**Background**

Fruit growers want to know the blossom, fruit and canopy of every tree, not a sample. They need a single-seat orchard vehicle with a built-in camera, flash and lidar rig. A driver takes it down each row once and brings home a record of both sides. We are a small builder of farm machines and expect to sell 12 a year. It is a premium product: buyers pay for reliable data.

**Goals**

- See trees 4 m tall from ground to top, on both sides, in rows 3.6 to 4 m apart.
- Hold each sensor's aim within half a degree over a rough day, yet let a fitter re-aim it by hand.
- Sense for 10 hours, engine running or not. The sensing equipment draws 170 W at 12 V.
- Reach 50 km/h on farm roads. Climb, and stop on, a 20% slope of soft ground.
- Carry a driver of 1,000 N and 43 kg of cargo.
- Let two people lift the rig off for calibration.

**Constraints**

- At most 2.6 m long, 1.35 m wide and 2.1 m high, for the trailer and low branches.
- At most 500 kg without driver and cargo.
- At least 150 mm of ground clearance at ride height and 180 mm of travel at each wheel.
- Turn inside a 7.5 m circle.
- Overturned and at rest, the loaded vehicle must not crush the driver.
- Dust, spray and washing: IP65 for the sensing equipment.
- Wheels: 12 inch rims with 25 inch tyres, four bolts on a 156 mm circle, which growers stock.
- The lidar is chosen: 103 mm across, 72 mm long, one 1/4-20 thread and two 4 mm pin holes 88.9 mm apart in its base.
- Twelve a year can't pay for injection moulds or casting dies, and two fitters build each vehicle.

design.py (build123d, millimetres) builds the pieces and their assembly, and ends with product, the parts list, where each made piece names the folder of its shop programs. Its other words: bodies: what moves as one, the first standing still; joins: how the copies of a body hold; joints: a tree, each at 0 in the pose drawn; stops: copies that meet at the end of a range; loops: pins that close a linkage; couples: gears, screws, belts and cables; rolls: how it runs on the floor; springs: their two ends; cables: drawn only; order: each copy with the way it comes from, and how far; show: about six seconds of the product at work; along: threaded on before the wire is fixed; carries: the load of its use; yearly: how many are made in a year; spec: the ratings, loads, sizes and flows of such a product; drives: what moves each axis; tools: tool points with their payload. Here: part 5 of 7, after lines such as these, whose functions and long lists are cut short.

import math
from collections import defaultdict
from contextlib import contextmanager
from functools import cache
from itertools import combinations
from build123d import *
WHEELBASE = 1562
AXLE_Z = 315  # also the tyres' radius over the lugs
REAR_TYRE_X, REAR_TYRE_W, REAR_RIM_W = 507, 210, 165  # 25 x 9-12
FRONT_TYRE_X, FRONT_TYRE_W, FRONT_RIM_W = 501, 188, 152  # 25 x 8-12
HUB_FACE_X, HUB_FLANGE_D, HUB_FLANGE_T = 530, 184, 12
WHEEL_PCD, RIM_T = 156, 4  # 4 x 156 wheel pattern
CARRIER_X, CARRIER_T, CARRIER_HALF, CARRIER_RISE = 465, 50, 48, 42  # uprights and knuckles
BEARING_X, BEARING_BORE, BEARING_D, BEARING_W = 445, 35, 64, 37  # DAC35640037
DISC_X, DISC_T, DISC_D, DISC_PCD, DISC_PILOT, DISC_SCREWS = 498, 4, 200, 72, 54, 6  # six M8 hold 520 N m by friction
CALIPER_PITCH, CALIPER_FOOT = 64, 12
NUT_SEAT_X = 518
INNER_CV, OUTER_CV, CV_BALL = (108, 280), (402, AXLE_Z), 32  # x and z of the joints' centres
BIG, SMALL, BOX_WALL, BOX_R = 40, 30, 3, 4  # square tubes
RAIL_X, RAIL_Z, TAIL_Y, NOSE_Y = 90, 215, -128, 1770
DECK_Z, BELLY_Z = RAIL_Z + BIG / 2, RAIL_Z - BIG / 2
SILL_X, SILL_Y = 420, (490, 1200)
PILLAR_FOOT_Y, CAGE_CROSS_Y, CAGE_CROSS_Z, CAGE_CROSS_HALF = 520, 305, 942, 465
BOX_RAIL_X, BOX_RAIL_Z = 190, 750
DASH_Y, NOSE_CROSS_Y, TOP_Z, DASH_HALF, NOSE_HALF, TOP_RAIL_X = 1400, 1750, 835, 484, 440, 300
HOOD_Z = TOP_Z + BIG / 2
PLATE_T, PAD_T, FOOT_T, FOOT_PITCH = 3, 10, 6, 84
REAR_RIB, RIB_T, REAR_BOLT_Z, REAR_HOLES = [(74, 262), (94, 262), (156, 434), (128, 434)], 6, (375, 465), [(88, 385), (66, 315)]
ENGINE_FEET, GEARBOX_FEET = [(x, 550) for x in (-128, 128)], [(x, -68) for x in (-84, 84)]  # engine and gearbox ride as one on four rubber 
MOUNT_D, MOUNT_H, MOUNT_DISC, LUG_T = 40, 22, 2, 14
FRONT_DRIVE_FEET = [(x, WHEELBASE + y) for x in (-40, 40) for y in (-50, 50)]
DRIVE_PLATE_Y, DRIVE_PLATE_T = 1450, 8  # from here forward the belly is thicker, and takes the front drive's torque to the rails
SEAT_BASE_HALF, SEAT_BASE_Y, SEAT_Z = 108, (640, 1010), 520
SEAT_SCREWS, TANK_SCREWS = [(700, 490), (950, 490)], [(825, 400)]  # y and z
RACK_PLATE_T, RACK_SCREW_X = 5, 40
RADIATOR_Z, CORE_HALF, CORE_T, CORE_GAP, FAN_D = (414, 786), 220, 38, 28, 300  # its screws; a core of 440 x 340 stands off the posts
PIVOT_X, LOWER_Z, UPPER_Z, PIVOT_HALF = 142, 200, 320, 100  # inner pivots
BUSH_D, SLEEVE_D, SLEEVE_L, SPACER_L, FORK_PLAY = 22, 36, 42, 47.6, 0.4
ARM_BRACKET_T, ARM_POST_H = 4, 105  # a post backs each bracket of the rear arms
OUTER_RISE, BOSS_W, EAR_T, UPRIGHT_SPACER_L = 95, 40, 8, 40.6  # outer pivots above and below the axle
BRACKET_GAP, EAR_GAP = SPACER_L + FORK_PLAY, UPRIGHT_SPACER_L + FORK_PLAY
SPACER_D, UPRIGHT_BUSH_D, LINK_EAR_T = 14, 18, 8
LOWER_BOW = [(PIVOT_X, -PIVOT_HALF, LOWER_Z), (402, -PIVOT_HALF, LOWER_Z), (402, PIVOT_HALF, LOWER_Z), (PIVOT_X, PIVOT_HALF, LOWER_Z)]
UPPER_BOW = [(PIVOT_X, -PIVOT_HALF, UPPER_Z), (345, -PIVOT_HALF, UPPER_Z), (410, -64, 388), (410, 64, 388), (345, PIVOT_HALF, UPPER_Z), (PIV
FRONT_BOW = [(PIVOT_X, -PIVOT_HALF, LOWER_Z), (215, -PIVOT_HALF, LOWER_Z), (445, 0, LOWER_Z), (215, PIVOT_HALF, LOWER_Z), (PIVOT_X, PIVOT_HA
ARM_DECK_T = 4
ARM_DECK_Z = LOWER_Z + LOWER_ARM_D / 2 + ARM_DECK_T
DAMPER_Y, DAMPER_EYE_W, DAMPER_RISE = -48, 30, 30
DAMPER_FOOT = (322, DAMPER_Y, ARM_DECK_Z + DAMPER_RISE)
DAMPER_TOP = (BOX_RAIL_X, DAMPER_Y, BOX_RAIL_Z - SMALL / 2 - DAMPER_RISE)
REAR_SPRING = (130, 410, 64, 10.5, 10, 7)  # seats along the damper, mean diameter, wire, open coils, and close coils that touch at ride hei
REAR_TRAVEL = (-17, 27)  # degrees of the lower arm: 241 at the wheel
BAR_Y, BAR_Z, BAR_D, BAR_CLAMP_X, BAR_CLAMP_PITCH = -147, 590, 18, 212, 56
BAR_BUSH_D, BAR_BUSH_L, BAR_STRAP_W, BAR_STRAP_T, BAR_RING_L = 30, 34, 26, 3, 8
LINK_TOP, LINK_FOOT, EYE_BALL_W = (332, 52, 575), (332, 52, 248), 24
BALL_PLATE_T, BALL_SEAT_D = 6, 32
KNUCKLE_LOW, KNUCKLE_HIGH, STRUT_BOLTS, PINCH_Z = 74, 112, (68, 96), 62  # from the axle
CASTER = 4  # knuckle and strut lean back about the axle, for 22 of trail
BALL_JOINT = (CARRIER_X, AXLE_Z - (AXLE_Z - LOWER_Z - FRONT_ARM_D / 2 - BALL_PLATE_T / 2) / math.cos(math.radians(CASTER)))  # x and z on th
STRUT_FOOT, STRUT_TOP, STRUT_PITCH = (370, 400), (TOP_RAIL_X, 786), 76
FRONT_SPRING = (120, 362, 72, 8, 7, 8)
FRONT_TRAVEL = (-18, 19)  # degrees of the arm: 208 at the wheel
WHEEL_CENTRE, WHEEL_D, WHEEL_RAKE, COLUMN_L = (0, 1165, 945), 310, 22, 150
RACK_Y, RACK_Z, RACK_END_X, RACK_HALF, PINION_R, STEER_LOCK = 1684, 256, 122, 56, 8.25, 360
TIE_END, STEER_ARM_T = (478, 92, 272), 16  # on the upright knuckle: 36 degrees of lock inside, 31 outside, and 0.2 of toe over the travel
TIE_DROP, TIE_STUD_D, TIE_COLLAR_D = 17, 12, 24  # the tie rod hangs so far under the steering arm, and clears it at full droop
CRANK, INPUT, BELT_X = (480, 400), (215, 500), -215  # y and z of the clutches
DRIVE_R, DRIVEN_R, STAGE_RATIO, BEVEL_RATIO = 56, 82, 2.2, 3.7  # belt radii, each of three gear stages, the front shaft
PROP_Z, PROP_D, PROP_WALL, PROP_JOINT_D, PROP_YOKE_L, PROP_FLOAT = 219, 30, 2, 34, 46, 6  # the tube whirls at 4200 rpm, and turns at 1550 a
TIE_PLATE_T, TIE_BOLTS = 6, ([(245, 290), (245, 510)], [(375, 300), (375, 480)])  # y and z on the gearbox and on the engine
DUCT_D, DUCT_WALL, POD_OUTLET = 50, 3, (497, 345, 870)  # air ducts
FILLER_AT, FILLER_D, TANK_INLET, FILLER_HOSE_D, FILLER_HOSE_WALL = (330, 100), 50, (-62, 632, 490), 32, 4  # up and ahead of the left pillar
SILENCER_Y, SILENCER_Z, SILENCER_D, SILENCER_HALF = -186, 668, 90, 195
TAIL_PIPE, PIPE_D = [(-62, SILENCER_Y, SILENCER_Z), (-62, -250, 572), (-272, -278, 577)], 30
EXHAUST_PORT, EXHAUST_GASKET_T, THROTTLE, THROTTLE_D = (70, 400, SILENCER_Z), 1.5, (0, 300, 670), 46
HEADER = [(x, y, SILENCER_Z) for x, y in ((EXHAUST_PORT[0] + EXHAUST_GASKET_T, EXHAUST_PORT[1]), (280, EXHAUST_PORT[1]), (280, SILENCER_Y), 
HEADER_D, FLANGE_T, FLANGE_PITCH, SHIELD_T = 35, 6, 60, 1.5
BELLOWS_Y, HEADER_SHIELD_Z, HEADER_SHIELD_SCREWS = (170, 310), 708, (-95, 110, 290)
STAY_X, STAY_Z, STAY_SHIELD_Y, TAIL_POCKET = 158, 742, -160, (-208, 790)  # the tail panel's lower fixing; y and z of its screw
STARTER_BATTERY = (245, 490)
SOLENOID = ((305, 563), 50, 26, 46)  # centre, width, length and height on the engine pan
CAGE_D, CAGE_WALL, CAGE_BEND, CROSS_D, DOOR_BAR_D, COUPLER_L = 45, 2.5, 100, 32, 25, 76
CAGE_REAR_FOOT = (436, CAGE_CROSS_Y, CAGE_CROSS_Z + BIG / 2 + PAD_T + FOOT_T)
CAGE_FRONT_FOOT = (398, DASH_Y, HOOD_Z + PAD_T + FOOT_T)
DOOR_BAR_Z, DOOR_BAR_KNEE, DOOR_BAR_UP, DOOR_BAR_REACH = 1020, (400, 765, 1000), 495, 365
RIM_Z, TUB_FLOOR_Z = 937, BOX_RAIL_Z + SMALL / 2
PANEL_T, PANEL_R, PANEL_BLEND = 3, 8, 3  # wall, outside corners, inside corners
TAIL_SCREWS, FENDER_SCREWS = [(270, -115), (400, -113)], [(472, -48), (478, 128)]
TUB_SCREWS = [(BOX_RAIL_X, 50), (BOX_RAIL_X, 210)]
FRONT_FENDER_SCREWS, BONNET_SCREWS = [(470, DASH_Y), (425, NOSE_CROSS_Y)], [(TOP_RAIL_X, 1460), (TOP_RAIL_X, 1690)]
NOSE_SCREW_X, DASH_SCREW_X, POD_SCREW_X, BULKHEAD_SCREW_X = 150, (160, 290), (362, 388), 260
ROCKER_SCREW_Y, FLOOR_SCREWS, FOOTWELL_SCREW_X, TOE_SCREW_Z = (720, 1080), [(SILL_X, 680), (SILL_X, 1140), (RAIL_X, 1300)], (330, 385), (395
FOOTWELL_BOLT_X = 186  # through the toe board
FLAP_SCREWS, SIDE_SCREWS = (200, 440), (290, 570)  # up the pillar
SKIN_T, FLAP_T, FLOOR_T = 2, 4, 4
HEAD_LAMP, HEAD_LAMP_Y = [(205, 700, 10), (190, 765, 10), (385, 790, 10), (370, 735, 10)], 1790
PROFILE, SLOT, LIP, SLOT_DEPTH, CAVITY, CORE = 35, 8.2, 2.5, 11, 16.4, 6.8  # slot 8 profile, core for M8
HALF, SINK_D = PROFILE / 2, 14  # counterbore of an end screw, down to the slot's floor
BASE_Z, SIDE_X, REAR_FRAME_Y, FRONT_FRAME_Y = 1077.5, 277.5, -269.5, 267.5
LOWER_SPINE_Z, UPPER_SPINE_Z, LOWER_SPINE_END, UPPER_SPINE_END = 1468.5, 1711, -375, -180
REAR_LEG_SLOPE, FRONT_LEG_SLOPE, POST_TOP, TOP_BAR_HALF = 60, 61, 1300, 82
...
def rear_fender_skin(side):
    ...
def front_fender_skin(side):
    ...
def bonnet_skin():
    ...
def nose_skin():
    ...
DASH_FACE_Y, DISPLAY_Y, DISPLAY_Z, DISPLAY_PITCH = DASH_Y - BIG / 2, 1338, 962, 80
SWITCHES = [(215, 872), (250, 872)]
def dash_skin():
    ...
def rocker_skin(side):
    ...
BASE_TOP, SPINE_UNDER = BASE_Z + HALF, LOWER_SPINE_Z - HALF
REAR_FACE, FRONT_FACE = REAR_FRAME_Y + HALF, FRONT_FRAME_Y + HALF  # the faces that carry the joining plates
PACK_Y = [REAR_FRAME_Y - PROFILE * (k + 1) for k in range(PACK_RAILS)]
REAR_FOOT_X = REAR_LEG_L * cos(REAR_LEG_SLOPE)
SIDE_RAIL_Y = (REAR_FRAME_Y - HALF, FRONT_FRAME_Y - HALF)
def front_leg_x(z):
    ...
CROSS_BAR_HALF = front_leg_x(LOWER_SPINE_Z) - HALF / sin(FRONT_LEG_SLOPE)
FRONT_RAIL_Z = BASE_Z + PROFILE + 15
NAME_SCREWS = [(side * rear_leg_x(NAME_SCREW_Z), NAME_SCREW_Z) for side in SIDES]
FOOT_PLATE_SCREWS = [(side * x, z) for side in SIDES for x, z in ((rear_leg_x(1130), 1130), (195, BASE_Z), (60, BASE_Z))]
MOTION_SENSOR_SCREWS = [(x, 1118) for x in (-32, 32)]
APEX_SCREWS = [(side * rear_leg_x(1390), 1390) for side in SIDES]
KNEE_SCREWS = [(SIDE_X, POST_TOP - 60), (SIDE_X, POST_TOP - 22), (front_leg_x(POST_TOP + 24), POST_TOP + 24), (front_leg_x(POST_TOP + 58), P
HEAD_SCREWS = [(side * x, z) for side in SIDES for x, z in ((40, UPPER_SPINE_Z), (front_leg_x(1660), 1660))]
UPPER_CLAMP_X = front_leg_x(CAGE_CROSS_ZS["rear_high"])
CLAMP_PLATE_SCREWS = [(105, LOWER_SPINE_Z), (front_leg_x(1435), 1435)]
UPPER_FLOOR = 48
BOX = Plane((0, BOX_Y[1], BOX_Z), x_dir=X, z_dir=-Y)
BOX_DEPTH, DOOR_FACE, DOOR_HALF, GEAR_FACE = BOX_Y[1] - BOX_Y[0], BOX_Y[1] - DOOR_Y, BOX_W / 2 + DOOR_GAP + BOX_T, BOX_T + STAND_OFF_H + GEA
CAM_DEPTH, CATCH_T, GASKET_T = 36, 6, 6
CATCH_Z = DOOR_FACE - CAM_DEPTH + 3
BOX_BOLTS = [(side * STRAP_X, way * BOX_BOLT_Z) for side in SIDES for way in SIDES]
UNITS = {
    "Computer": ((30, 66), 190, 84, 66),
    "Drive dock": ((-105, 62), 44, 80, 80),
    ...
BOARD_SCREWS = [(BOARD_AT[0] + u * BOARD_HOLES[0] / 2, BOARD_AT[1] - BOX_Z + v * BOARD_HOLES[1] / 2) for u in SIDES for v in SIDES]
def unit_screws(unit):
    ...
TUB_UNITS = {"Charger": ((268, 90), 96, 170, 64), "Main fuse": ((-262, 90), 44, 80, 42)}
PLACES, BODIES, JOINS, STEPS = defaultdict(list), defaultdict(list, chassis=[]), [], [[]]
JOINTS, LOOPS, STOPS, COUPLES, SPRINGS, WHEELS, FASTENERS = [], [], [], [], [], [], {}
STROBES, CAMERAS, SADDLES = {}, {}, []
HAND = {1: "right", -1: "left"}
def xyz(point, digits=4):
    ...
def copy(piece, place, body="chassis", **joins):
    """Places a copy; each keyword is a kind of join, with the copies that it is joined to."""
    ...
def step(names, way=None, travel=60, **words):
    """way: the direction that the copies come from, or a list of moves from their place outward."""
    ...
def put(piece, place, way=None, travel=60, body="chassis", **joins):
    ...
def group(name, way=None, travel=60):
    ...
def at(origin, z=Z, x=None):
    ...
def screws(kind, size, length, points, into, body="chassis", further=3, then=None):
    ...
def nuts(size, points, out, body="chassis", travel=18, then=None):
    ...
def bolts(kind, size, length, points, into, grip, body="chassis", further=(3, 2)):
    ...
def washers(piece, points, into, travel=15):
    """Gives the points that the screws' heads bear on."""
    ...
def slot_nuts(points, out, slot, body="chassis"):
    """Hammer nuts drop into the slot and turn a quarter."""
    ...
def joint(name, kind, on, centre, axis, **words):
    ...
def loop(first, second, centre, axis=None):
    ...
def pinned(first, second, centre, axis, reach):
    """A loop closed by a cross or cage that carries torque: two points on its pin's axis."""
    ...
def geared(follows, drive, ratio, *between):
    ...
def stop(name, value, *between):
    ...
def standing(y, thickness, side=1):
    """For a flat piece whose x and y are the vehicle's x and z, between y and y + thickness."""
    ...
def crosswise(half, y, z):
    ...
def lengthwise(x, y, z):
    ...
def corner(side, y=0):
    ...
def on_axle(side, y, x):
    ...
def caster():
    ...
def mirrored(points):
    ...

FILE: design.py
def fit_driveline():
    output, prop = Vector(0, *OUTPUT), Vector(0, 0, PROP_Z)
    screws("Hex bolt", 8, 16, [(0, REAR_PLATE_Y, z) for z in REAR_BOLT_Z], Y)
    nuts(8, [(0, TAIL_Y, z) for z in REAR_BOLT_Z], Y, travel=55, then=[X * 700])
    train = [("Gearbox output", "rear drive"), ("Third stage shaft", "third stage"), ("Second stage shaft", "second stage"), ("Gearbox input", "gearbox input")]
    shafts = [copy(piece, Pos(0, *centre), body) for (piece, body), centre in zip(train, GEAR_SHAFTS)]
    front_output = copy("Gearbox front output", Pos(prop), "propeller shaft")
    for point in ENGINE_FEET + GEARBOX_FEET:
        step([copy(piece, Pos(*point, PAN_Z)) for piece in ("Mount stud", "Mount rubber", "Mount socket")], Z, 15)
    step([copy("Gearbox case", Pos()), *shafts, front_output], [Z * 150, X * 800])
    for k, (_, body) in enumerate(train):
        joint(body, "hinge", "chassis", (0, *GEAR_SHAFTS[k]), -X)
        if k:
            geared(body, train[k - 1][1], -STAGE_RATIO, shafts[k], shafts[k - 1])
    screws("Hex bolt", 10, 25, [(*p, ENGINE_Z + LUG_T) for p in GEARBOX_FEET], -Z)
    along_shaft = lambda piece, y, way=1, **joins: copy(piece, at(prop + Y * y, Y * way, X), "propeller shaft", **joins)
    parts = [along_shaft("Propeller shaft", PROP_CROSS_Y[0]), *[along_shaft("Propeller cross", y, press=["Propeller shaft-1", f"Propeller yoke-{k}"]) for k, y in enumerate(PROP_CROSS_Y, 1)]]
    step(parts + [along_shaft("Propeller yoke", y - way * PROP_YOKE_L, way) for y, way in zip(PROP_CROSS_Y, SIDES)], Y, 1500)
    joint("propeller shaft", "hinge", "chassis", prop + Y * PROP_Y[0], Y)
    geared("propeller shaft", "rear drive", BEVEL_RATIO, front_output, shafts[0])
    front = [copy("Front drive output", Pos(output + Y * WHEELBASE), "front drive"), copy("Front drive pinion", Pos(prop), "propeller shaft")]
    hubs = [copy("Front drive hub", at(output + Y * WHEELBASE, X * side, Y), f"front {HAND[side]} hub") for side in SIDES]
    step([copy("Front drive case", Pos()), *front, *hubs], [Y * 35, Z * 700])
    put("Spring pin", Pos(prop + Y * (PROP_Y[1] - PROP_PIN)), Z, 40, "propeller shaft", press=front[1])
    for side in SIDES:  # the roller clutches overrun while the rear wheels grip, so each hub turns with its wheel
        joint(f"front {HAND[side]} hub", "hinge", "chassis", output + Y * WHEELBASE, -X)
    joint("front drive", "hinge", "chassis", output + Y * WHEELBASE, -X)
    geared("front drive", "propeller shaft", 1 / BEVEL_RATIO, *front)
    screws("Hex bolt", 10, 25, [(*p, BELLY_Z - DRIVE_PLATE_T) for p in FRONT_DRIVE_FEET], Z)
    step([copy("Engine", Pos()), copy("Crankshaft", Pos(0, *CRANK), "crankshaft")], [X * 250, Y * -190, X * 500])
    joint("crankshaft", "hinge", "chassis", (0, *CRANK), -X)
    screws("Hex bolt", 10, 25, [(*p, ENGINE_Z + LUG_T) for p in ENGINE_FEET], -Z)
    put("Tie plate", at((ENGINE_HALF, 0, 0), X, Y), X, 60)
    screws("Hex bolt", 10, 25, [(ENGINE_HALF + TIE_PLATE_T, *p) for p in sum(TIE_BOLTS, [])], -X)
    put("Air filter", at(THROTTLE, -Y, X), [Y * -20, Z * -28, X * 700], clamp="Engine-1")
    put("Belt case", Pos(), -X, 130)
    screws("Button screw", 8, 20, [(BELT_CASE_X - 4, *p) for p in BELT_CASE_BOLTS + INPUT_BOLTS], X)
    for piece, centre, body in (("Drive clutch", CRANK, "crankshaft"), ("Driven clutch", INPUT, "gearbox input")):
        put(piece, Pos(BELT_X, *centre), -X, 90, body)
        put("Clutch washer", at((BELT_X - 41, *centre), -X), -X, 10, body)
        screws("Hex bolt", 10, 25, [(BELT_X - 41 - WASHERS["Clutch washer"][2], *centre)], X, body)
    step([copy("Drive belt", Pos(BELT_X, 0, 0))], in_place="wound")  # an endless belt, rolled on over the opened sheaves
    COUPLES.append({"follows": "crankshaft", "drive": "gearbox input", "between": ["Drive clutch-1", "Driven clutch-1"], "belt": "Drive belt-1"})
    put("Belt cover", Pos(), -X, 116)
    screws("Button screw", 6, 20, [(BELT_CASE_X - 8, *p) for p in BELT_COVER_SCREWS], X)
    step([copy("Fuel tank", Pos()), copy("Inlet flap", at(Vector(TANK_INLET) + Y * INLET_L, Y))], [Y * 382, Z * 14, X * 600])
    for side in SIDES:
        screws("Button screw", 6, 12, [(side * (SEAT_BASE_HALF - 4), *p) for p in TANK_SCREWS], X * -side)
    put("Starter battery", Pos(*STARTER_BATTERY, PAN_Z), Z, 170)
    put("Starter battery strap", Pos(*STARTER_BATTERY, PAN_Z), Z, 170)
    screws("Button screw", 6, 12, [(STARTER_BATTERY[0], STARTER_BATTERY[1] + side * STARTER_SCREW, PAN_Z + 2) for side in SIDES], -Z)
    put("Starter solenoid", Pos(*SOLENOID[0], PAN_Z), Z, 170)
    screws("Cap screw", 5, 12, [(*p, PAN_Z + 4) for p in unit_screws(SOLENOID)], -Z)


def fit_exhaust():
    with group("silencer", -Y, 120):
        silencer = put("Silencer", Pos(0, SILENCER_Y, SILENCER_Z))
        put("Tail pipe", Pos(TAIL_PIPE[0]), Vector(TAIL_PIPE[1]) - Vector(TAIL_PIPE[0]), weld=silencer)
    screws("Button screw", 6, 16, mirrored([(SILENCER_LUG_X, TAIL_Y - 3, BOX_RAIL_Z)]), Y)
    ends = HEADER[0], HEADER[-1]
    step([copy("Exhaust gasket", at(Vector(end) - X * EXHAUST_GASKET_T, X, Z)) for end in ends], X, 10)
    with group("header", [X * 20, Y * -90, X * 600]):
        header = put("Exhaust header", Pos(HEADER[0]))
        bellows = put("Exhaust bellows", at((HEADER[1][0], BELLOWS_Y[0], SILENCER_Z), Y), -Y, 20, weld=header)
        link = put("Exhaust link pipe", Pos(HEADER_REAR[0]), -Y, 20, weld=bellows)
        step([copy("Exhaust flange", at(end, X, Z), weld=tube) for end, tube in zip(ends, (header, link))], -X, 10)
    screws("Cap screw", 8, 20, [p + X * FLANGE_T for end in ends for p in flange_screws(end)], -X, further=250)
    put("Heat shield", Pos(), -Y, 120)
    bolts("Button screw", 6, 16, mirrored([(STAY_X, STAY_SHIELD_Y, STAY_Z - SHIELD_T)]), Z, SHIELD_T + PLATE_T, further=(1, 2))
    put("Header shield", Pos(), X, 400)
    screws("Button screw", 6, 16, [(BOX_RAIL_X + SMALL / 2 + SKIN_T, y, BOX_RAIL_Z) for y in HEADER_SHIELD_SCREWS], -X)


def fit_steering():
    rack = copy("Steering rack", Pos(0, RACK_Y, RACK_Z), "rack")
    pinion = copy("Steering pinion", Pos(PINION_CENTRE), "steering pinion")
    step([copy("Rack housing", Pos(0, RACK_Y, RACK_Z)), rack, pinion], Z, 120)
    screws("Hex bolt", 8, 20, mirrored([(RACK_SCREW_X, RACK_PLATE_Y + RACK_PLATE_T, RACK_Z)]), -Y)
    yokes = [("Upper yoke", Plane(JOINT_CENTRE, x_dir=X, z_dir=-COLUMN.y_dir), "steering wheel", "Steering shaft-1"), ("Lower yoke", Plane(LOWER_JOINT, x_dir=X, z_dir=-Z), "steering pinion", pinion)]
    crosses = [copy("Joint cross", at(centre, LOWER_SHAFT.z_dir, X), body) for centre, body in ((JOINT_CENTRE, "joint cross"), (LOWER_JOINT, "lower cross"))]
    step([copy("Lower steering shaft", LOWER_SHAFT, "lower steering shaft"), *crosses, *[copy(piece, place, body, clamp=shaft) for piece, place, body, shaft in yokes]], [Z * 21, Y * -16, LOWER_SHAFT.z_dir * -900])
    step([copy("Steering column", COLUMN), copy("Steering shaft", COLUMN, "steering wheel")], -COLUMN.y_dir, 110)
    bolts("Cap screw", 6, 20, [COLUMN.from_local_coords((side * COLUMN_SCREW[0], COLUMN_SCREW[1], 6 - COLUMN_DROP)) for side in SIDES], -COLUMN.z_dir, 6 + COLUMN_T)
    joint("steering wheel", "hinge", "chassis", WHEEL_CENTRE, COLUMN.y_dir, range=[-STEER_LOCK, STEER_LOCK], holds_by="hand")
    joint("joint cross", "hinge", "steering wheel", JOINT_CENTRE, X)
    joint("lower steering shaft", "hinge", "joint cross", JOINT_CENTRE, LOWER_SHAFT.y_dir)
    joint("lower cross", "hinge", "lower steering shaft", LOWER_JOINT, LOWER_SHAFT.y_dir)
    joint("steering pinion", "hinge", "chassis", PINION_CENTRE, -Z)
    pinned("lower cross", "steering pinion", LOWER_JOINT, X, 17.5)
    for _, place, body, _ in yokes:
        screws("Cap screw", 6, 20, [place.from_local_coords((YOKE_SCREW[0], -10, YOKE_SCREW[1]))], place.y_dir, body, 100 if body == "steering wheel" else 3)
    joint("rack", "slide", "chassis", (0, RACK_Y, RACK_Z), X)
    geared("rack", "steering pinion", math.radians(PINION_R), rack, pinion)
    for side in SIDES:
        stop("steering wheel", side * STEER_LOCK, rack, "Rack housing-1")
    step([copy(piece, Pos(0, RADIATOR_Y, 0)) for piece in ("Radiator", "Radiator cap", "Overflow bottle")], [Y * -10, X * 400])
    screws("Hex bolt", 6, 16, mirrored([(RAIL_X, RADIATOR_Y - 4, z) for z in RADIATOR_Z]), Y)


def fit_hub(side, y, name, carrier_body, drive):
    """Half shaft, then the carrier with bearing, hub and brake."""
    out, wheel = X * side, name + " wheel"
    inner, outer = (Vector(side * x, y, z) for x, z in (INNER_CV, OUTER_CV))
    half_shaft, plunge, square = name + " half shaft", name + " plunge", (outer - inner).cross(Y)
    cages, lean = [name + " outer cage", name + " inner cage"], caster() if y else Pos()
    shaft = [copy("CV cage", at(centre, outer - inner, Y), body) for centre, body in zip((outer, inner), cages)]
    shaft += [copy("Inner CV joint", at(inner, out, Y), plunge), copy("Half shaft", at(outer, inner - outer, Y), half_shaft), copy("Outer CV joint", at(outer, out, Y), wheel)]
    step(shaft, out, 120)
    with group(name + " carrier", out, 130):
        carrier_ = put(HAND[side].title() + " front knuckle" if y else "Rear upright", lean * on_axle(side, y, CARRIER_X - CARRIER_T / 2), body=carrier_body)
        if not y:
            for way, arm in zip(SIDES, (" upper arm", " lower arm")):
                place = at((side * CARRIER_X, 0, AXLE_Z + way * OUTER_RISE), Y)
                put("Upright bush", place, Y, 45, carrier_body, press=carrier_)
                put("Upright spacer", place, Y, 45, name + arm)
        rings = [copy("Wheel bearing", on_axle(side, y, BEARING_X), carrier_body, press=carrier_), copy("Wheel bearing inner ring", on_axle(side, y, BEARING_X), wheel)]
        step(rings, out, 50)
        put("Circlip", on_axle(side, y, BEARING_X + BEARING_W), out, 12, carrier_body, snap=carrier_)
        with group(name + " disc", out, 50):
            put("Wheel hub", on_axle(side, y, BEARING_X), body=wheel, press=rings[1])
            put("Brake disc", on_axle(side, y, DISC_X), -out, 60, wheel)
            screws("Button screw", 8, 16, [(side * DISC_X, y + u, AXLE_Z + v) for u, v in ring_of(DISC_PCD / 2, DISC_SCREWS)], out, wheel)
        ahead = -Y.rotate(Axis.X, CASTER) if y else Y
        put("Brake caliper", at((side * CARRIER_X, y, AXLE_Z), out, ahead), ahead, 60, carrier_body)
        screws("Hex bolt", 8, 25, [Vector(side * CARRIER_X, y, AXLE_Z) + X.cross(ahead) * (way * CALIPER_PITCH / 2) + ahead * (CARRIER_HALF + CALIPER_FOOT) for way in SIDES], -ahead, carrier_body)
    put("Axle washer", on_axle(side, y, NUT_SEAT_X), out, 35, wheel)
    nuts(20, [(side * (NUT_SEAT_X + 3), y, AXLE_Z)], out, wheel, 32)
    joint(wheel, "hinge", carrier_body, (side * HUB_FACE_X, y, AXLE_Z), -X)
    joint(plunge, "slide", drive, inner, out)
    joint(cages[0], "hinge", wheel, outer, Y)
    joint(half_shaft, "hinge", cages[0], outer, square)
    joint(cages[1], "hinge", half_shaft, inner, square)
    pinned(cages[1], plunge, inner, Y, CV_BALL)


def weld_arm(piece, path, side, y, body, cross=False):
    bow_ = put(piece, corner(side, y) * Pos(PIVOT_X, 0, path[0][2]), body=body)
    if cross:
        put("Arm cross tube", Pos(side * DAMPER_FOOT[0], 0, LOWER_Z), X * -side, 220, body, weld=bow_)
    sleeves = [put("Pivot sleeve", at((side * PIVOT_X, y + way * PIVOT_HALF, path[0][2]), Y), X * -side, 30, body, weld=bow_) for way in SIDES]
    return bow_, sleeves


def press_bushes(sleeves, z, side, y, body):
    for sleeve, way in zip(sleeves, SIDES):
        centre = Vector(side * PIVOT_X, y + way * PIVOT_HALF, z)
        for end in SIDES:
            put("Pivot bush", at(centre + Y * (end * SLEEVE_L / 2), Y * end), Y * end, 30, body, press=sleeve)
        put("Pivot spacer", at(centre, Y), Y * way, 55)


def weld_ears(piece, path, rise, side, bow_, body):
    root, way = ear_line(path, rise)
    for y in (-EAR_GAP / 2 - EAR_T, EAR_GAP / 2):
        put(piece, at(flip(root, side) + Y * y, Y, flip(way, side)), flip(way, side), 40, body, weld=bow_)


def pivot_bolts(side, y, z):
    for way in SIDES:
        bolts("Hex bolt", 10, 70, [(side * PIVOT_X, y + way * (PIVOT_HALF + BRACKET_GAP / 2 + ARM_BRACKET_T), z)], Y * -way, BRACKET_GAP + 2 * ARM_BRACKET_T)

def fit_rear_corner(side):
    name, out = "rear " + HAND[side], X * side
    lower, upper, upright = name + " lower arm", name + " upper arm", name + " upright"
    foot, top = flip(DAMPER_FOOT, side), flip(DAMPER_TOP, side)
    with group(upper, out, 420):
        bow_, sleeves = weld_arm("Upper arm bow", UPPER_BOW, side, 0, upper)
        weld_ears("Upper arm ear", UPPER_BOW, OUTER_RISE, side, bow_, upper)
        press_bushes(sleeves, UPPER_Z, side, 0, upper)
    pivot_bolts(side, 0, UPPER_Z)
    step([copy("Hose tie", at((side * HOSE_TIE_X, PIVOT_HALF, UPPER_Z), X, Y), upper, tie=bow_)], in_place="tied")
    fit_hub(side, 0, name, upright, "rear drive")
    with group(lower, -Z, 110):
        bow_, sleeves = weld_arm("Lower arm bow", LOWER_BOW, side, 0, lower, cross=True)
        weld_ears("Lower arm ear", LOWER_BOW, -OUTER_RISE, side, bow_, lower)
        deck = put("Arm deck", corner(side) * Pos(0, 0, ARM_DECK_Z - ARM_DECK_T), Z, 30, lower, weld=[bow_, f"Arm cross tube-{SIDES.index(side) + 1}"])
        put("Damper bracket", Pos(foot - Z * DAMPER_RISE), Z, 30, lower, weld=deck)
        put("Link ear", Pos(side * LINK_FOOT[0], 0, ARM_DECK_Z) * standing(LINK_FOOT[1] + EYE_BALL_W / 2, LINK_EAR_T), Z, 30, lower, weld=deck)
        press_bushes(sleeves, LOWER_Z, side, 0, lower)
    pivot_bolts(side, 0, LOWER_Z)
    grip = EAR_GAP + 2 * EAR_T
    for body, way in ((lower, -1), (upper, 1)):
        bolts("Hex bolt", 10, 70, [(side * CARRIER_X, -grip / 2, AXLE_Z + way * OUTER_RISE)], Y, grip, body)
    damper = Plane(foot, x_dir=Y.cross(top - foot), z_dir=top - foot)
    parts = [copy("Damper body", damper, name + " damper"), copy("Damper rod", damper, name + " damper rod"), copy("Rear spring", damper.offset(REAR_SPRING[0]), name + " damper")]
    step(parts, [out * 42, Z * 550])
    grip = DAMPER_EYE_W + 0.4 + 2 * PLATE_T
    bolts("Hex bolt", 10, 50, [foot - Y * (grip / 2)], Y, grip, lower, (3, 65))
    bolts("Hex bolt", 10, 50, [top + Y * (grip / 2)], -Y, grip)
    joint(lower, "hinge", "chassis", (side * PIVOT_X, 0, LOWER_Z), Y * side, **({"range": list(REAR_TRAVEL)} if side > 0 else {}))
    joint(upright, "hinge", lower, (side * CARRIER_X, 0, AXLE_Z - OUTER_RISE), Y * side)
    joint(upper, "hinge", "chassis", (side * PIVOT_X, 0, UPPER_Z), Y * side)
    loop(upper, upright, (side * CARRIER_X, 0, AXLE_Z + OUTER_RISE), Y)
    joint(name + " damper", "hinge", lower, foot, Y * side)
    joint(name + " damper rod", "slide", name + " damper", top, top - foot)
    loop(name + " damper rod", "chassis", top, Y)
    SPRINGS.append({"copy": parts[2], "from": [name + " damper", xyz(damper.offset(REAR_SPRING[0]).origin)], "to": [name + " damper rod", xyz(damper.offset(REAR_SPRING[1]).origin)]})
    if side > 0:
        for end in REAR_TRAVEL:
            stop(lower, end, *parts[:2])


def fit_anti_roll_bar():
    with group("anti-roll bar with bushes", -Y, 220):
        bar_ = put("Anti-roll bar", Pos(0, BAR_Y, BAR_Z), body="anti-roll bar")
        step([copy("Bar ring", at((side * (BAR_CLAMP_X - BAR_BUSH_L / 2 - 0.5), BAR_Y, BAR_Z), X * -side), "anti-roll bar", crimp=bar_) for side in SIDES], along=bar_)
        step([copy("Bar bush", Pos(side * BAR_CLAMP_X, BAR_Y, BAR_Z)) for side in SIDES], along=bar_)
    joint("anti-roll bar", "hinge", "chassis", (0, BAR_Y, BAR_Z), X)
    for side in SIDES:
        link, lower, top, foot = f"{HAND[side]} bar link", f"rear {HAND[side]} lower arm", flip(LINK_TOP, side), flip(LINK_FOOT, side)
        put("Bar clamp", Pos(side * BAR_CLAMP_X, BAR_Y, BAR_Z), -Y, 30)
        bolts("Hex bolt", 8, 20, [(side * BAR_CLAMP_X, REAR_PLATE_Y - BAR_STRAP_T, BAR_Z + way * BAR_CLAMP_PITCH / 2) for way in SIDES], Y, BAR_STRAP_T + PLATE_T)
        step([copy("Bar link", at(foot, Z, X), link), copy("Link ball", at(top, Y), "anti-roll bar"), copy("Link ball", at(foot, Y), lower)], Z, 700)
        screws("Hex bolt", 8, 40, [top + Y * (EYE_BALL_W / 2)], -Y, "anti-roll bar")
        screws("Hex bolt", 8, 45, [foot + Y * (EYE_BALL_W / 2 + LINK_EAR_T)], -Y, lower, 200)
        nuts(8, [foot - Y * (EYE_BALL_W / 2)], -Y, lower, 30, [X * (side * 70), Y * -300])
        joint(link, "ball", lower, foot, Z)
        loop(link, "anti-roll bar", top)


def fit_front_corner(side):
    name, out, y, ahead = "front " + HAND[side], X * side, BALL_CENTRE.Y, Y.rotate(Axis.X, CASTER)
    arm, knuckle, place, leaning = name + " arm", name + " knuckle", corner(side, y), caster() * corner(side, WHEELBASE)
    centre, top = flip(BALL_CENTRE, side), flip(STRUT_CENTRE, side)
    inner, outer = flip(TIE_INNER, side), flip(TIE_OUTER, side)
    with group(name + " corner", out, 130):
        fit_hub(side, WHEELBASE, name, knuckle, name + " hub")
        step([copy("Tie rod", at(inner, outer - inner, Y.cross(outer - inner)), name + " tie rod"), copy("Rod end ball", at(inner, Y), "rack"), copy("Tie rod stud", at(outer, TIE_AXIS), knuckle)], -TIE_AXIS, 60)
        washer = Plane(at(outer + TIE_AXIS * (TIE_DROP + STEER_ARM_T), TIE_AXIS))
        put("Stud washer", washer, TIE_AXIS, 25, knuckle)
        nuts(TIE_STUD_D, [washer.offset(WASHERS["Stud washer"][2]).origin], TIE_AXIS, knuckle, 22)
        with group(arm, -TIE_AXIS, 90):
            bow_, sleeves = weld_arm("Front arm bow", FRONT_BOW, side, y, arm)
            plate = put("Ball joint plate", place * Pos(0, 0, centre.Z - BALL_PLATE_T / 2), Z, 30, arm, weld=bow_)
            press_bushes(sleeves, LOWER_Z, side, y, arm)
            seat = place * Pos(BALL_JOINT[0], 0, centre.Z)
            housing = copy("Ball joint housing", seat, arm, press=plate)
            step([housing, copy("Ball joint stud", leaning * Pos(BALL_JOINT[0], 0, BALL_JOINT[1]), knuckle, clamp=HAND[side].title() + " front knuckle-1")], -Z, 60)
            put("Ball joint clip", seat * Pos(0, 0, BALL_PLATE_T / 2), Z, 60, arm, snap=housing)
        bolts("Hex bolt", 8, 55, [cast_back((side * (CARRIER_X - 9), -BOSS_W / 2, AXLE_Z - PINCH_Z))], ahead, BOSS_W, knuckle, (3, 2))
    pivot_bolts(side, y, LOWER_Z)
    screws("Hex bolt", 10, 40, [inner - Y * (EYE_BALL_W / 2)], Y, "rack", then=[out * 120, Z * 700])
    strut = Plane(leaning * STRUT.location)
    parts = [copy("Strut body", strut, knuckle), copy("Strut rod", strut, name + " strut rod"), copy("Front spring", strut.offset(FRONT_SPRING[0]), knuckle), copy("Strut mount", Pos(top))]
    step(parts, [out * -50, Y * -150, out * 400])
    grip = BOSS_W + FORK_PLAY + 8
    bolts("Hex bolt", 10, 60, [cast_back((side * CARRIER_X, -grip / 2, AXLE_Z + z)) for z in STRUT_BOLTS], ahead, grip, knuckle)
    screws("Button screw", 8, 50, [(side * TOP_RAIL_X, top.Y + way * STRUT_PITCH / 2, HOOD_Z) for way in SIDES], -Z)
    joint(arm, "hinge", "chassis", (side * PIVOT_X, y, LOWER_Z), Y * side, range=list(FRONT_TRAVEL))
    joint(knuckle, "ball", arm, centre, top - centre)
    joint(name + " strut rod", "slide", knuckle, top, strut.z_dir)
    loop(name + " strut rod", "chassis", top)
    joint(name + " tie rod", "ball", "rack", inner, outer - inner)
    loop(name + " tie rod", knuckle, outer)
    SPRINGS.append({"copy": parts[2], "from": [knuckle, xyz(strut.offset(FRONT_SPRING[0]).origin)], "to": [name + " strut rod", xyz(strut.offset(FRONT_SPRING[1]).origin)]})
    for end in FRONT_TRAVEL:
        stop(arm, end, *parts[:2])


def fit_wheels():
    for end, y, x in (("Rear", 0, REAR_TYRE_X), ("Front", WHEELBASE, FRONT_TYRE_X)):
        for side in SIDES:
            wheel = f"{end.lower()} {HAND[side]} wheel"
            parts = [copy(end + " rim", on_axle(side, y, x), wheel), copy(end + " tyre", at((side * x, y, AXLE_Z), X, -Z), wheel)]
            step(parts, X * side, 200)
            screws("Hex bolt", 10, 16, [(side * (HUB_FACE_X + RIM_T), y + u, AXLE_Z + v) for u, v in ring_of(WHEEL_PCD / 2, 4, 45)], X * -side, wheel)
            WHEELS.append([wheel, parts[1]])


def panel_screws(points, into):
    screws("Panel screw", 6, 16, points, into)


def trim_screws(points, into, further=3):
    """Plastic takes a washer under the head."""
    screws("Panel screw", 6, 16, washers("Panel washer", points, into, 12 + further), into, further=further)


def fit_hose(piece, spigots, clip, seats):
    """Pushed onto a spigot at each end, and held there by a clip that is slid along it."""
    hose_ = step([copy(piece, Pos(), press=spigots)], in_place="threaded")[0]
    step([copy(clip, seat, clamp=hose_) for seat in seats], along=hose_)


def fit_body():
    put("Roll-over valve", Pos(VENT_VALVE), Y, 40)
    screws("Button screw", 6, 16, [VENT_VALVE + Y * 3], -Y)
    with group("bulkhead", [Y * 8, Z * 400]):
        bulkhead = put("Bulkhead", Pos())
        step([copy("Cable bush", at((x, BULKHEAD_Y + SKIN_T, z), Y), snap=bulkhead) for x, z in BULKHEAD_BUSHES], Y, 15)
    panel_screws(mirrored([(BULKHEAD_SCREW_X, CAGE_CROSS_Y + BIG / 2 + SKIN_T, CAGE_CROSS_Z), (FOOTWELL_SCREW_X[0], BULKHEAD_Y + SKIN_T, RAIL_Z)]), -Y)
    with group("toe board", [Y * -50, Z * 14, X * 700]):
        board = put("Toe board", Pos())
        step([copy("Cable bush", at((x, TOE_Y, z), Y), snap=board) for x, z in BOARD_BUSHES], Y, 15)
        for name, unit in TOE_UNITS.items():
            put(name, at((unit[0][0], TOE_Y, unit[0][1]), Y, X), Y, 50)
            bolts("Cap screw", 5, 16, [(x, TOE_Y + 4, z) for x, z in unit_screws(unit)], -Y, 4 + SKIN_T)
    screws("Panel screw", 6, 16, mirrored([(RAIL_X, TOE_Y - SKIN_T, z) for z in TOE_SCREW_Z]), Y, further=140)
    for x, body, piece in zip(PEDAL_X, ("brake pedal", "throttle pedal"), ("Brake pedal", "Pedal")):
        place = Pos(x, TOE_Y - SKIN_T, PEDAL_Z)
        step([copy(piece + " box", place), copy(piece, place, body)], -Y, 40)
        screws("Cap screw", 6, 25, [(x, TOE_Y + PAD_T, PEDAL_Z + dz) for dz in PEDAL_SCREWS], -Y, further=40)
        joint(body, "hinge", "chassis", (x, TOE_Y - SKIN_T - 30, PEDAL_Z), X, range=[0, PEDAL_SWING], holds_by="hand")  # a spring in the unit brings it back
    for side in SIDES:
        put("Floor pan", at((0, 0, DECK_Z + FLOOR_T * (side < 0)), Z * side, X * side), X * side, 500)
    panel_screws(mirrored([(*p, FLOOR_Z) for p in FLOOR_SCREWS]), -Z)
    lever = step([copy("Gear lever base", Pos(*LEVER_AT, FLOOR_Z)), copy("Gear lever", Pos(*LEVER_AT, FLOOR_Z), "gear lever")], Z, 40)
    screws("Button screw", 6, 12, [(LEVER_AT[0], LEVER_AT[1] + side * LEVER_SCREW, DECK_Z) for side in SIDES], Z)
    joint("gear lever", "hinge", "chassis", (*LEVER_AT, FLOOR_Z + LEVER_PIN), X, range=[0, LEVER_SWING], holds_by=lever)
    for side in SIDES:
        hand, out = HAND[side].title(), X * side
        put(hand + " footwell", Pos(), [Y * 10, out * 160, Z * -650])
        panel_screws([(side * x, FOOTWELL_Y + SKIN_T, RAIL_Z) for x in FOOTWELL_SCREW_X], -Y)
        bolts("Panel screw", 6, 12, [(side * FOOTWELL_BOLT_X, TOE_Y - SKIN_T, z) for z in TOE_SCREW_Z], Y, 2 * SKIN_T, further=(140, 8))
        put("Mud flap", at(on_pillar(0, -BIG / 2 - FLAP_T * (side < 0), side=side), PILLAR_FRONT * -side, out), -PILLAR_FRONT, 20)
        trim_screws([on_pillar(up, -BIG / 2 - FLAP_T, side=side) for up in FLAP_SCREWS], PILLAR_FRONT)
        put("Side panel" if side > 0 else "Filler panel", at(on_pillar(0, 0, BIG / 2 + FLAP_T * (side < 0), side), X, PILLAR_FRONT), out, 40)
        trim_screws([on_pillar(up, 0, BIG / 2 + FLAP_T, side) for up in SIDE_SCREWS], -out)
        put(hand + " rocker", rocker_skin(side).plane, out, 120)
        trim_screws([(side * (SILL_X + BIG / 2 + PANEL_T), y, RAIL_Z) for y in ROCKER_SCREW_Y], -out)
    put("Fuel filler", FILLER, -X, 50)
    put("Filler nut", FILLER.offset(-FLAP_T - 8), X, 40)
    fit_hose("Filler hose", ["Fuel tank-1", "Fuel filler-1"], "Filler clip", [at(Vector(TANK_INLET) + Y * 9, Y, X), FILLER.offset(-29)])
    put("Seat", Pos(0, 0, SEAT_Z), Z, 60)
    for side in SIDES:
        screws("Hex bolt", 6, 16, washers("Seat washer", [(side * (SEAT_BASE_HALF - 1), *p) for p in SEAT_SCREWS], X * -side), X * -side)
    fit_tail()
    fit_front()


def fit_seat_belt():
    seats = {name: at(bolt + X * math.copysign(PAD_T, bolt.X), X * bolt.X, Y * bolt.X) for name, bolt in BELT_BOLTS.items()}
    put("Belt buckle", seats["buckle"], X, 20)
    retractor = copy("Belt retractor", seats["shoulder"])
    fittings = [retractor, copy("Belt guide", Pos(GUIDE_BOLT)), copy("Belt end", seats["lap"])]
    step([*fittings, copy("Belt webbing", Pos(), linked=retractor)], Y, 220)  # the webbing is wound on the spool, and comes through the guide and sewn round the end's pin
    screws("Hex bolt", 10, 16, [GUIDE_BOLT + Y * 3], -Y, then=[Y * 200, X * 700])
    for seat in map(Plane, seats.values()):
        screws("Hex bolt", 10, 16, [seat.offset(3).origin], -seat.z_dir)


def fit_tail():
    tub = tub_skin()
    with group("cargo tub", [Y * -45, Z * 250]):
        put("Cargo tub", tub.plane)
        put("Cable gland", Pos(*TUB_GLAND, TUB_FLOOR_Z + PANEL_T), Z, 12)
        put("Gland nut", at((*TUB_GLAND, TUB_FLOOR_Z), -Z), -Z, 10)
        for name, ((x, y), *_) in TUB_UNITS.items():
            put(name, Pos(x, y, TUB_FLOOR_Z + PANEL_T), Z, 200)
            bolts("Cap screw", 5, 16, [(*p, TUB_FLOOR_Z + PANEL_T + 4) for p in unit_screws(TUB_UNITS[name])], -Z, 4 + PANEL_T)
        with group("tail", -Y, 200):
            put("Tail panel", tail_skin().plane)
            for side in SIDES:
                plane = lamp_plane(side)
                put(HAND[side].title() + " tail lamp", plane, flip(tail_skin().pull, side), 90)
                screws("Button screw", 5, 12, [flip(on_lamp(*p, -PANEL_T), side) for p in TAIL_LAMP_SCREWS], plane.z_dir)
        bolts("Panel screw", 5, 16, mirrored([(*p, RIM_Z + PANEL_T) for p in TAIL_SCREWS]), -Z, 2 * PANEL_T)
    trim_screws(mirrored([(STAY_X, *TAIL_POCKET)]), Y, 8)
    for y, (_, strap_y) in zip(BATTERY_Y, TUB_SCREWS):
        put("Rig battery", Pos(0, y, TUB_FLOOR_Z + PANEL_T), Z, 250)
        put("Rig battery strap", at((0, strap_y, TUB_FLOOR_Z + PANEL_T), Z, Y), Z, 250)
    panel_screws(mirrored([(*p, TUB_FLOOR_Z + PANEL_T + 2) for p in TUB_SCREWS]), -Z)
    for side in SIDES:
        hand, fender = HAND[side].title(), rear_fender_skin(side)
        pod = put(hand + " intake pod", Pos(), [Z * 12, X * side * 200])
        trim_screws([(side * x, CAGE_CROSS_Y, CAGE_CROSS_Z + BIG / 2 + 3) for x in POD_SCREW_X], -Z)
        if side > 0:
            duct, fed, seat = "Engine air duct", "Air filter-1", at(AIR_INLET - AIR_WAY * 10, AIR_WAY, AIR_WAY.cross(Y))
        else:
            duct, fed, seat = "Clutch air duct", "Belt cover-1", at(Vector(COVER_INLET) - Z * 10, Z, Y)
        fit_hose(duct, [pod, fed], "Duct clip", [at(flip(POD_OUTLET, side) + Z * 10, Z, -Y), seat])
        put(hand + " rear fender", fender.plane, X * side, 150)
        bolts("Panel screw", 5, 16, [(side * x, y, RIM_Z + PANEL_T) for x, y in FENDER_SCREWS], -Z, 2 * PANEL_T, further=(3, 200))


def fit_front():
    dash, nose = dash_skin(), nose_skin()
    face = DASH_FACE_Y - PANEL_T
    with group("nose", Y, 100):
        put("Nose panel", nose.plane)
        for side in SIDES:
            put(HAND[side].title() + " head lamp", at((0, HEAD_LAMP_Y, 0), Y, -X), Y, 80)
            screws("Button screw", 5, 12, [(side * x, HEAD_LAMP_Y - PANEL_T, z) for x, z in HEAD_LAMP_SCREWS], Y)
    trim_screws(mirrored([(NOSE_SCREW_X, NOSE_Y + PANEL_T, TOP_Z)]), -Y)
    put("Bonnet", bonnet_skin().plane, Z, 160)
    trim_screws(mirrored([(*p, HOOD_Z + PANEL_T) for p in BONNET_SCREWS]), -Z)
    with group("dash", [Y * -10, Z * 260]):
        put("Dash panel", dash.plane)
        put("Display", at((0, DISPLAY_Y, DISPLAY_Z), -Y, X), dash.pull, 70)
        screws("Button screw", 5, 12, mirrored([(DISPLAY_PITCH / 2, DISPLAY_Y + PANEL_T, DISPLAY_Z)]), -Y)
    for side in SIDES:
        with group(HAND[side] + " switch panel", [Y * -22, dash.pull * 90]):
            insert = put("Dash insert", standing(face - PLATE_T, PLATE_T, side))
            for k, (x, z) in enumerate(SWITCHES):
                place, keyed = at((side * x, face - PLATE_T, z), -Y, X), side > 0 and not k
                step([copy("Key switch" if keyed else "Dash switch", place, snap=insert)] + ([copy("Key tag", place)] if keyed else []), -Y, 30)
        trim_screws([(side * x, face - PLATE_T, TOP_Z) for x in DASH_SCREW_X], Y, 300)
    put("Steering wheel", COLUMN, -COLUMN.y_dir, 40, "steering wheel")
    screws("Button screw", 8, 20, [COLUMN.from_local_coords((0, -4, 0))], COLUMN.y_dir, "steering wheel")
    for side in SIDES:
        fender = front_fender_skin(side)
        put(HAND[side].title() + " front fender", fender.plane, flip(fender.pull, side), 200)
        trim_screws([(side * x, y, HOOD_Z + PANEL_T) for x, y in FRONT_FENDER_SCREWS], -Z)


def weld_cage_side(side):
    hand, line, parts = HAND[side].title(), [flip(p, side) for p in CAGE_LINE], []
    couplers = [(flip(p, side), flip(way, side)) for p, way in COUPLERS]
    stub = lambda foot, way: at(foot, way, (Z - way * way.Z).normalized())
    foot = put("Cage foot", at(line[0] - Z * FOOT_T, Z, X))
    parts.append(put("Rear cage stub", stub(line[0], couplers[0][1]), Z, weld=foot))
    for k, piece in enumerate((hand + " rear hoop", hand + " front hoop", "Front cage stub")):
        centre, way = couplers[k]
        coupler = put("Cage coupler", at(centre, way, (X * side - way * (way.X * side)).normalized()), way, 40, weld=parts[-1])
        parts.append(put(piece, Pos(centre + way * (COUPLER_L / 2)) if k < 2 else stub(line[-1], -way), way, 40, weld=coupler))
    put("Cage foot", at(line[-1] - Z * FOOT_T, Z, Y), -Z, weld=parts[-1])
    door = put(hand + " door bar", Pos(flip(cage_point(0, DOOR_BAR_Z), side)), Y, 40, weld=parts[0])
    put("Door bar tab", at(on_pillar(DOOR_BAR_UP, BIG / 2, side=side), PILLAR_FRONT, -X), -PILLAR_FRONT, 20, weld=door)
    return parts


def fit_cage():
    with group("cage", (0, 1, 2.5), 420):
        right = weld_cage_side(1)
        pieces = dict(rear_low="Rear lower cross tube", rear_high="Rear upper cross tube", front_high="Front upper cross tube", front_low="Front lower cross tube")
        tubes = [put(pieces[name], Pos(0, point.Y, point.Z), -X, 40, weld=part) for (name, (point, _)), part in zip(CROSS_TUBES.items(), right)]
        with group("left cage side", -X, 60):
            left = weld_cage_side(-1)
            JOINS.extend([tube, part, "weld"] for tube, part in zip(tubes, left))
            put("Guide lug", at(GUIDE_BOLT, -Y, X), X, 40, weld=left[1])
    for foot, across in ((CAGE_REAR_FOOT, Y), (CAGE_FRONT_FOOT, X)):
        for side in SIDES:
            heads = washers("Cage washer", [flip(Vector(foot) + across * (way * FOOT_PITCH / 2), side) for way in SIDES], -Z)
            screws("Hex bolt", 8, 16, heads, -Z, then=[X * (side * 200)] if across is Y else None)
    panel_screws([on_pillar(DOOR_BAR_UP - DOOR_TAB_SCREW, BIG / 2 + FLAP_T, side=side) for side in SIDES], -PILLAR_FRONT)
    for side, pieces, stub in ((1, ("Rear net strap", "Front net strap"), right[-1]), (-1, ("Left rear net strap", "Left front net strap"), left[-1])):
        straps = [copy(piece, Pos(flip(centre, side)), tie=tube) for piece, (centre, *_), tube in zip(pieces, NET_STRAPS, (HAND[side].title() + " door bar-1", stub))]
        step(straps, in_place="tied")
        net = put("Side net", at((side * NET_X - NET_T * (side < 0), 0, 0), X, Y), Z, 700, sew=straps)
        put("Tether plate", corner(side, NET_ANCHOR[1]), Z, 40)
        bolts("Panel screw", 6, 16, [flip((*NET_ANCHOR, FLOOR_Z + SKIN_T), side)], -Z, SKIN_T + FLOOR_T)
        step([copy("Net tether", corner(side, NET_ANCHOR[1]), sew=net)], in_place="tied")
    way = (Vector(DOOR_BAR_KNEE) - PHONE_CLIP).normalized()
    place = Plane(PHONE_CLIP, x_dir=(Y - way * way.Y).normalized(), z_dir=way)
    holder = put("Phone holder", place, place.x_dir, 30, clamp="Right door bar-1")
    put("Holder cap", place, -place.x_dir, 30, clamp="Right door bar-1")
    screws("Cap screw", 4, 25, [place.from_local_coords((-HOLDER_HALF, side * HOLDER_SCREW, 0)) for side in SIDES], place.x_dir)
    put("Phone", place, way, 20, clamp=holder)
    return tubes


def leg_way(x, slope):
    return Vector(-math.copysign(cos(slope), x), 0, sin(slope))


def plate_on_slots(piece, place, points, y, out, thickness, slots):
    """A joining plate on the frame's face at y, with a nut and a screw at each point."""
    for (x, z), slot in zip(points, slots):
        slot_nuts([Vector(x, y, z)], out, slot)
    put(piece, place, out, 30)
    screws("Button screw", 6, 12, [Vector(x, y, z) + out * thickness for x, z in points], -out)


def end_screws(faces, into):
    """Through one profile, from the floor of its slot, into the core of the next."""
    screws("Cap screw", 8, 45, [Vector(p) + into * SLOT_DEPTH for p in faces], into)


def clamp_centres(side):
    return [Vector(side * x, CROSS_TUBES[name][0].Y, CROSS_TUBES[name][0].Z) for name, x in (("rear_low", SIDE_X), ("rear_high", UPPER_CLAMP_X))]


def fit_gusset(root):
    """In the corner behind an upright, on a profile that runs along y."""
    slot_nuts([root - Y * 42], Z, Y)
    slot_nuts([root + Z * 42], -Y, Z)
    put("Gusset", Pos(root), (0, -1, 1), 40)
    screws("Button screw", 6, 12, [root - Y * 42 + Z * JOINT_T], -Z)
    screws("Button screw", 6, 12, [root - Y * JOINT_T + Z * 42], Y)

def build_rig_frame():
    inner = SIDE_X - HALF
    put("Base rear rail", crosswise(inner, REAR_FRAME_Y, BASE_Z))
    for side in SIDES:
        rail = put("Side rail", at((side * SIDE_X, SIDE_RAIL_Y[0], BASE_Z), Y, Z * side), X * side)
        end_screws([(side * (SIDE_X + HALF), REAR_FRAME_Y, BASE_Z)], X * -side)
        put(HAND[side].title() + " front post", at((side * SIDE_X, FRONT_FRAME_Y, BASE_Z - HALF), Z, X), Y)
        end_screws([(side * SIDE_X, FRONT_FACE, BASE_Z)], -Y)
        fit_gusset(Vector(side * SIDE_X, SIDE_RAIL_Y[1], BASE_TOP))
        if side > 0:
            put("End cap", at((SIDE_X, SIDE_RAIL_Y[0], BASE_Z), -Y, X), -Y, 15, press=rail)
    put("Base front rail", crosswise(inner, FRONT_FRAME_Y, FRONT_RAIL_Z), Y)
    for side in SIDES:
        end_screws([(side * (SIDE_X + HALF), FRONT_FRAME_Y, FRONT_RAIL_Z)], X * -side)
    pack = [put("Pack rail", crosswise(PACK_HALF, y, BASE_Z), -Y) for y in PACK_Y]
    for side in SIDES:
        put("End cap", at((side * PACK_HALF, PACK_Y[-1], BASE_Z), X * side, Y), X * side, 15, press=pack[-1])
    for side, piece in ((-1, "Left rear leg"), (1, "Right rear leg")):
        way = leg_way(side, REAR_LEG_SLOPE)
        put(piece, at((side * REAR_FOOT_X, REAR_FRAME_Y, BASE_TOP), way, Y.cross(way)), Y)
    rear_slots = lambda points: [X if z == BASE_Z else leg_way(x, REAR_LEG_SLOPE) for x, z in points]
    plate_on_slots("Foot plate", standing(REAR_FACE, JOINT_T), FOOT_PLATE_SCREWS, REAR_FACE, Y, JOINT_T, rear_slots(FOOT_PLATE_SCREWS))
    heads = washers("Pack washer", mirrored([(PACK_BOLT_X, PACK_Y[-1] - HALF, BASE_Z)]), Y)
    bolts("Hex bolt", 8, 160, heads, Y, REAR_FACE + JOINT_T - heads[0].Y)
    put("Motion sensor", at((0, REAR_FACE + JOINT_T, MOTION_SENSOR_SCREWS[0][1]), Y, X), Y)
    screws("Button screw", 4, 12, [(x, REAR_FACE + JOINT_T + 8, z) for x, z in MOTION_SENSOR_SCREWS], -Y)
    plate_on_slots("Name plate", standing(REAR_FRAME_Y - HALF - 3, 3), NAME_SCREWS, REAR_FRAME_Y - HALF, -Y, 3, rear_slots(NAME_SCREWS))
    plate_on_slots("Apex bracket", Pos(0, REAR_FACE, 0), APEX_SCREWS, REAR_FACE, Y, JOINT_T, rear_slots(APEX_SCREWS))
    for side in SIDES:
        way, points = leg_way(side, FRONT_LEG_SLOPE), [(side * x, z) for x, z in KNEE_SCREWS]
        put("Front leg", at((side * SIDE_X, FRONT_FRAME_Y, POST_TOP), way, Y.cross(way) * -side), Y)
        plate_on_slots("Knee plate", standing(FRONT_FACE, JOINT_T, side), points, FRONT_FACE, Y, JOINT_T, [Z, Z, way, way])
    put("Cross bar", crosswise(CROSS_BAR_HALF, FRONT_FRAME_Y, LOWER_SPINE_Z), Y)
    for side in SIDES:
        way = leg_way(side, FRONT_LEG_SLOPE)
        low, high = clamp_centres(side)
        slot_nuts([Vector(low.X, FRONT_FACE, low.Z)], Y, Z)
        slot_nuts([Vector(high.X, FRONT_FACE, high.Z)], Y, way)
        plate_on_slots("Clamp plate", standing(FRONT_FACE, JOINT_T, side), [(side * x, z) for x, z in CLAMP_PLATE_SCREWS], FRONT_FACE, Y, JOINT_T, [X, way])
        for piece, centre, floor, length in (("Lower saddle", low, SADDLE_FLOOR, 14), ("Upper saddle", high, UPPER_FLOOR + JOINT_T, 60)):
            SADDLES.append((put(piece, at(centre, X, -Y), Y, 30), centre))
            screws("Button screw", 6, length, [(centre.X, FRONT_FACE + floor, centre.Z)], -Y)
    put("Top bar", crosswise(TOP_BAR_HALF, FRONT_FRAME_Y, UPPER_SPINE_Z), Z)
    plate_on_slots("Head plate", standing(FRONT_FACE, JOINT_T), HEAD_SCREWS, FRONT_FACE, Y, JOINT_T, [X if z == UPPER_SPINE_Z else leg_way(x, FRONT_LEG_SLOPE) for x, z in HEAD_SCREWS])
    with group("spines", -Y, 60):
        put("Lower spine", lengthwise(0, LOWER_SPINE_END, LOWER_SPINE_Z))
        slot_nuts([Vector(0, REAR_FACE + 30, SPINE_UNDER)], -Z, Y)
        root = Vector(0, MID_POST_Y, LOWER_SPINE_Z + HALF)
        put("Spine post", at(root, Z, X), Z)
        end_screws([root - Z * PROFILE], Z)
        fit_gusset(root - Y * HALF)
        put("Upper spine", lengthwise(0, UPPER_SPINE_END, UPPER_SPINE_Z), Z)
        end_screws([(0, MID_POST_Y, UPPER_SPINE_Z + HALF)], -Z)
    end_screws([(0, FRONT_FACE, LOWER_SPINE_Z)], -Y)
    screws("Button screw", 8, 55, [(0, FRONT_FACE + JOINT_T, UPPER_SPINE_Z)], -Y)
    screws("Button screw", 6, 12, [(0, REAR_FACE + 30, SPINE_UNDER - JOINT_T)], Z)
    seats = [Vector(0, y, UPPER_SPINE_Z + HALF) for y in EYE_SCREW_Y]
    slot_nuts(seats, Z, Y)
    put("Lifting eye", Pos(0, 0, UPPER_SPINE_Z + HALF), Z, 30)
    screws("Button screw", 6, 14, [p + Z * EYE_T for p in seats], -Z)


def tie_cables():
    ties = [copy("Cable tie", at((0, y, LOWER_SPINE_Z), Y, X), tie="Lower spine-1") for y in SPINE_TIES]
    for number, side in enumerate(SIDES, 1):
        ties += [copy("Cable tie", at((side * front_leg_x(z), FRONT_FRAME_Y, z), leg_way(side, FRONT_LEG_SLOPE), -Y), tie=f"Front leg-{number}") for z in LEG_TIES]
    step(ties, in_place="tied")


def fit_enclosure():
    inside = lambda x, y, z=GEAR_FACE: BOX.from_local_coords((x, y, z))
    back = BOX_Y[1] + STRAP_T
    straps = [Vector(side * STRAP_X, back, z) for side in SIDES for z in (FRONT_RAIL_Z, LOWER_SPINE_Z)]
    slot_nuts(straps, -Y, X)
    for side in SIDES:
        put("Enclosure strap", Pos(side * STRAP_X, 0, 0) * standing(BOX_Y[1], STRAP_T), -Y, 30)
    screws("Button screw", 6, 12, [p - Y * STRAP_T for p in straps], Y)
    with group("enclosure", [Y * -8, Z * 16, X * 400]):
        box = put("Enclosure", BOX)
        knuckles = step([copy("Box knuckle", Pos(*HINGE_AT, z), weld=box) for z in HINGE_Z], X, 20)
        put("Catch boss", at(inside(BOX_T - BOX_W / 2, 0, CATCH_Z), X, Y), X, 20, weld=box)
        step([copy("Stand-off", at(inside(*p, BOX_T), -Y), weld=box) for p in BOX_BOLTS], -Y, 20)
        with group("gear plate", -Y, 200):
            put("Gear plate", BOX.offset(BOX_T + STAND_OFF_H))
            for name, (centre, *_) in UNITS.items():
                put(name, at(inside(*centre), -Y, X), -Y, 100)
                screws("Cap screw", 4, 8, [inside(*p, GEAR_FACE + 4) for p in unit_screws(UNITS[name])], Y)
            step([copy("Board post", at(inside(*p), -Y)) for p in BOARD_SCREWS], -Y, 10)
            put("Trigger board", at(inside(BOARD_AT[0], BOARD_AT[1] - BOX_Z, GEAR_FACE + BOARD_LIFT), -Y, X), -Y, 100)
            screws("Cap screw", 3, 6, [inside(*p, GEAR_FACE + BOARD_LIFT + BOARD_T) for p in BOARD_SCREWS], Y)
        nuts(6, [inside(*p) for p in BOX_BOLTS], -Y)
        floor = BOX_Z - BOX_W / 2
        step([copy("Cable gland", at((*p, floor), -Z)) for p in GLANDS], -Z, 12)
        put("Vent plug", at((*VENT_AT, floor), -Z), -Z, 12)
        step([copy("Gland nut", Pos(*p, floor + BOX_T)) for p in [*GLANDS, VENT_AT]], Z, 10)
    screws("Button screw", 6, 12, [inside(*p, -STRAP_T) for p in BOX_BOLTS], -Y)
    with group("door", [Y * -50, X * 400]):
        door = put("Enclosure door", BOX, body="door")
        step([copy("Door knuckle", Pos(*HINGE_AT, z), "door", weld=door) for z in HINGE_Z], X, 20)
        put("Door gasket", BOX.offset(DOOR_FACE - BOX_T - GASKET_T), Y, 30, "door", glue=door)
        lock = at((LOCK_AT[0], DOOR_Y, LOCK_AT[1]), -Y, X)
        step([copy("Lock body", lock, "door", snap=door), copy("Lock spindle", lock, "lock")], -Y, 45)
        put("Lock tongue", lock * Pos(0, 0, -CAM_DEPTH - PLATE_T), Y, 10, "lock")
        screws("Button screw", 5, 12, [(LOCK_AT[0], DOOR_Y + CAM_DEPTH + PLATE_T, LOCK_AT[1])], -Y, "lock")
    step([copy("Hinge pin", Pos(*HINGE_AT, z), press=knuckle) for z, knuckle in zip(HINGE_Z, knuckles)], Z, 42)
    screws("Button screw", 6, 16, [inside(-BOX_W / 2, 0, CATCH_Z)], X)
    joint("door", "hinge", "chassis", (*HINGE_AT, BOX_Z), Z, range=SWING["door"], after={"lock": 90}, holds_by="hand")
    joint("lock", "hinge", "door", (LOCK_AT[0], DOOR_Y, LOCK_AT[1]), Y, range=[0, 90], holds_by=["Lock spindle-1", "Lock body-1"])


def pivot_base(centre, up):
    """The fixed half, on a slot that runs along y; up leads from its foot to the axis."""
    seat = centre - up * PIVOT_RISE - Y * PIVOT_SCREW
    slot_nuts([seat], up, Y)
    base = put("Pivot base", at(centre, up, Y.cross(up)), up, 30)
    screws("Button screw", 6, 14, [seat + up * PIVOT_FOOT], -up)
    return base


def pivot_head(centre, toward, body):
    head = put("Pivot head", at(centre, -toward, Y.cross(toward)), -toward, 30, body)
    screws("Button screw", 6, 14, [centre + toward * (PIVOT_RISE - PIVOT_FOOT) + Y * PIVOT_SCREW], toward, body)
    return head


def clamp_pivot(name, centre, base, head, side):
    screws("Button screw", 8, 25, [centre - Y * 14], Y)
    joint(name, "hinge", "chassis", centre, Y * -side, range=SWING[name], holds_by=[base, head])


def fit_strobe(name, centre, foot_up, side, tilt):
    look, up, hand = Vector(side * cos(tilt), 0, sin(tilt)), Vector(-side * sin(tilt), 0, cos(tilt)), HAND[side].title()
    base, frame = pivot_base(centre, foot_up), Plane(centre, x_dir=look * side, z_dir=up)
    with group(name, look + foot_up if foot_up.Z else up + foot_up, 60):
        step([copy(piece, at(centre, up, look), name) for piece in ("Strobe case", "Strobe window", "Strobe lamp")])
        head = pivot_head(centre, up, name)
        put(hand + " window guard", frame, look, 90, name)
        put(hand + " hood", frame, up, 140, name)
        screws("Button screw", 5, 12, [frame.from_local_coords((side * x, -HOOD_HALF, HOOD_SCREW_Z)) for x in HOOD_SCREWS], Y, name)
    clamp_pivot(name, centre, base, head, side)
    STROBES[name] = Plane(centre, x_dir=look, z_dir=up)
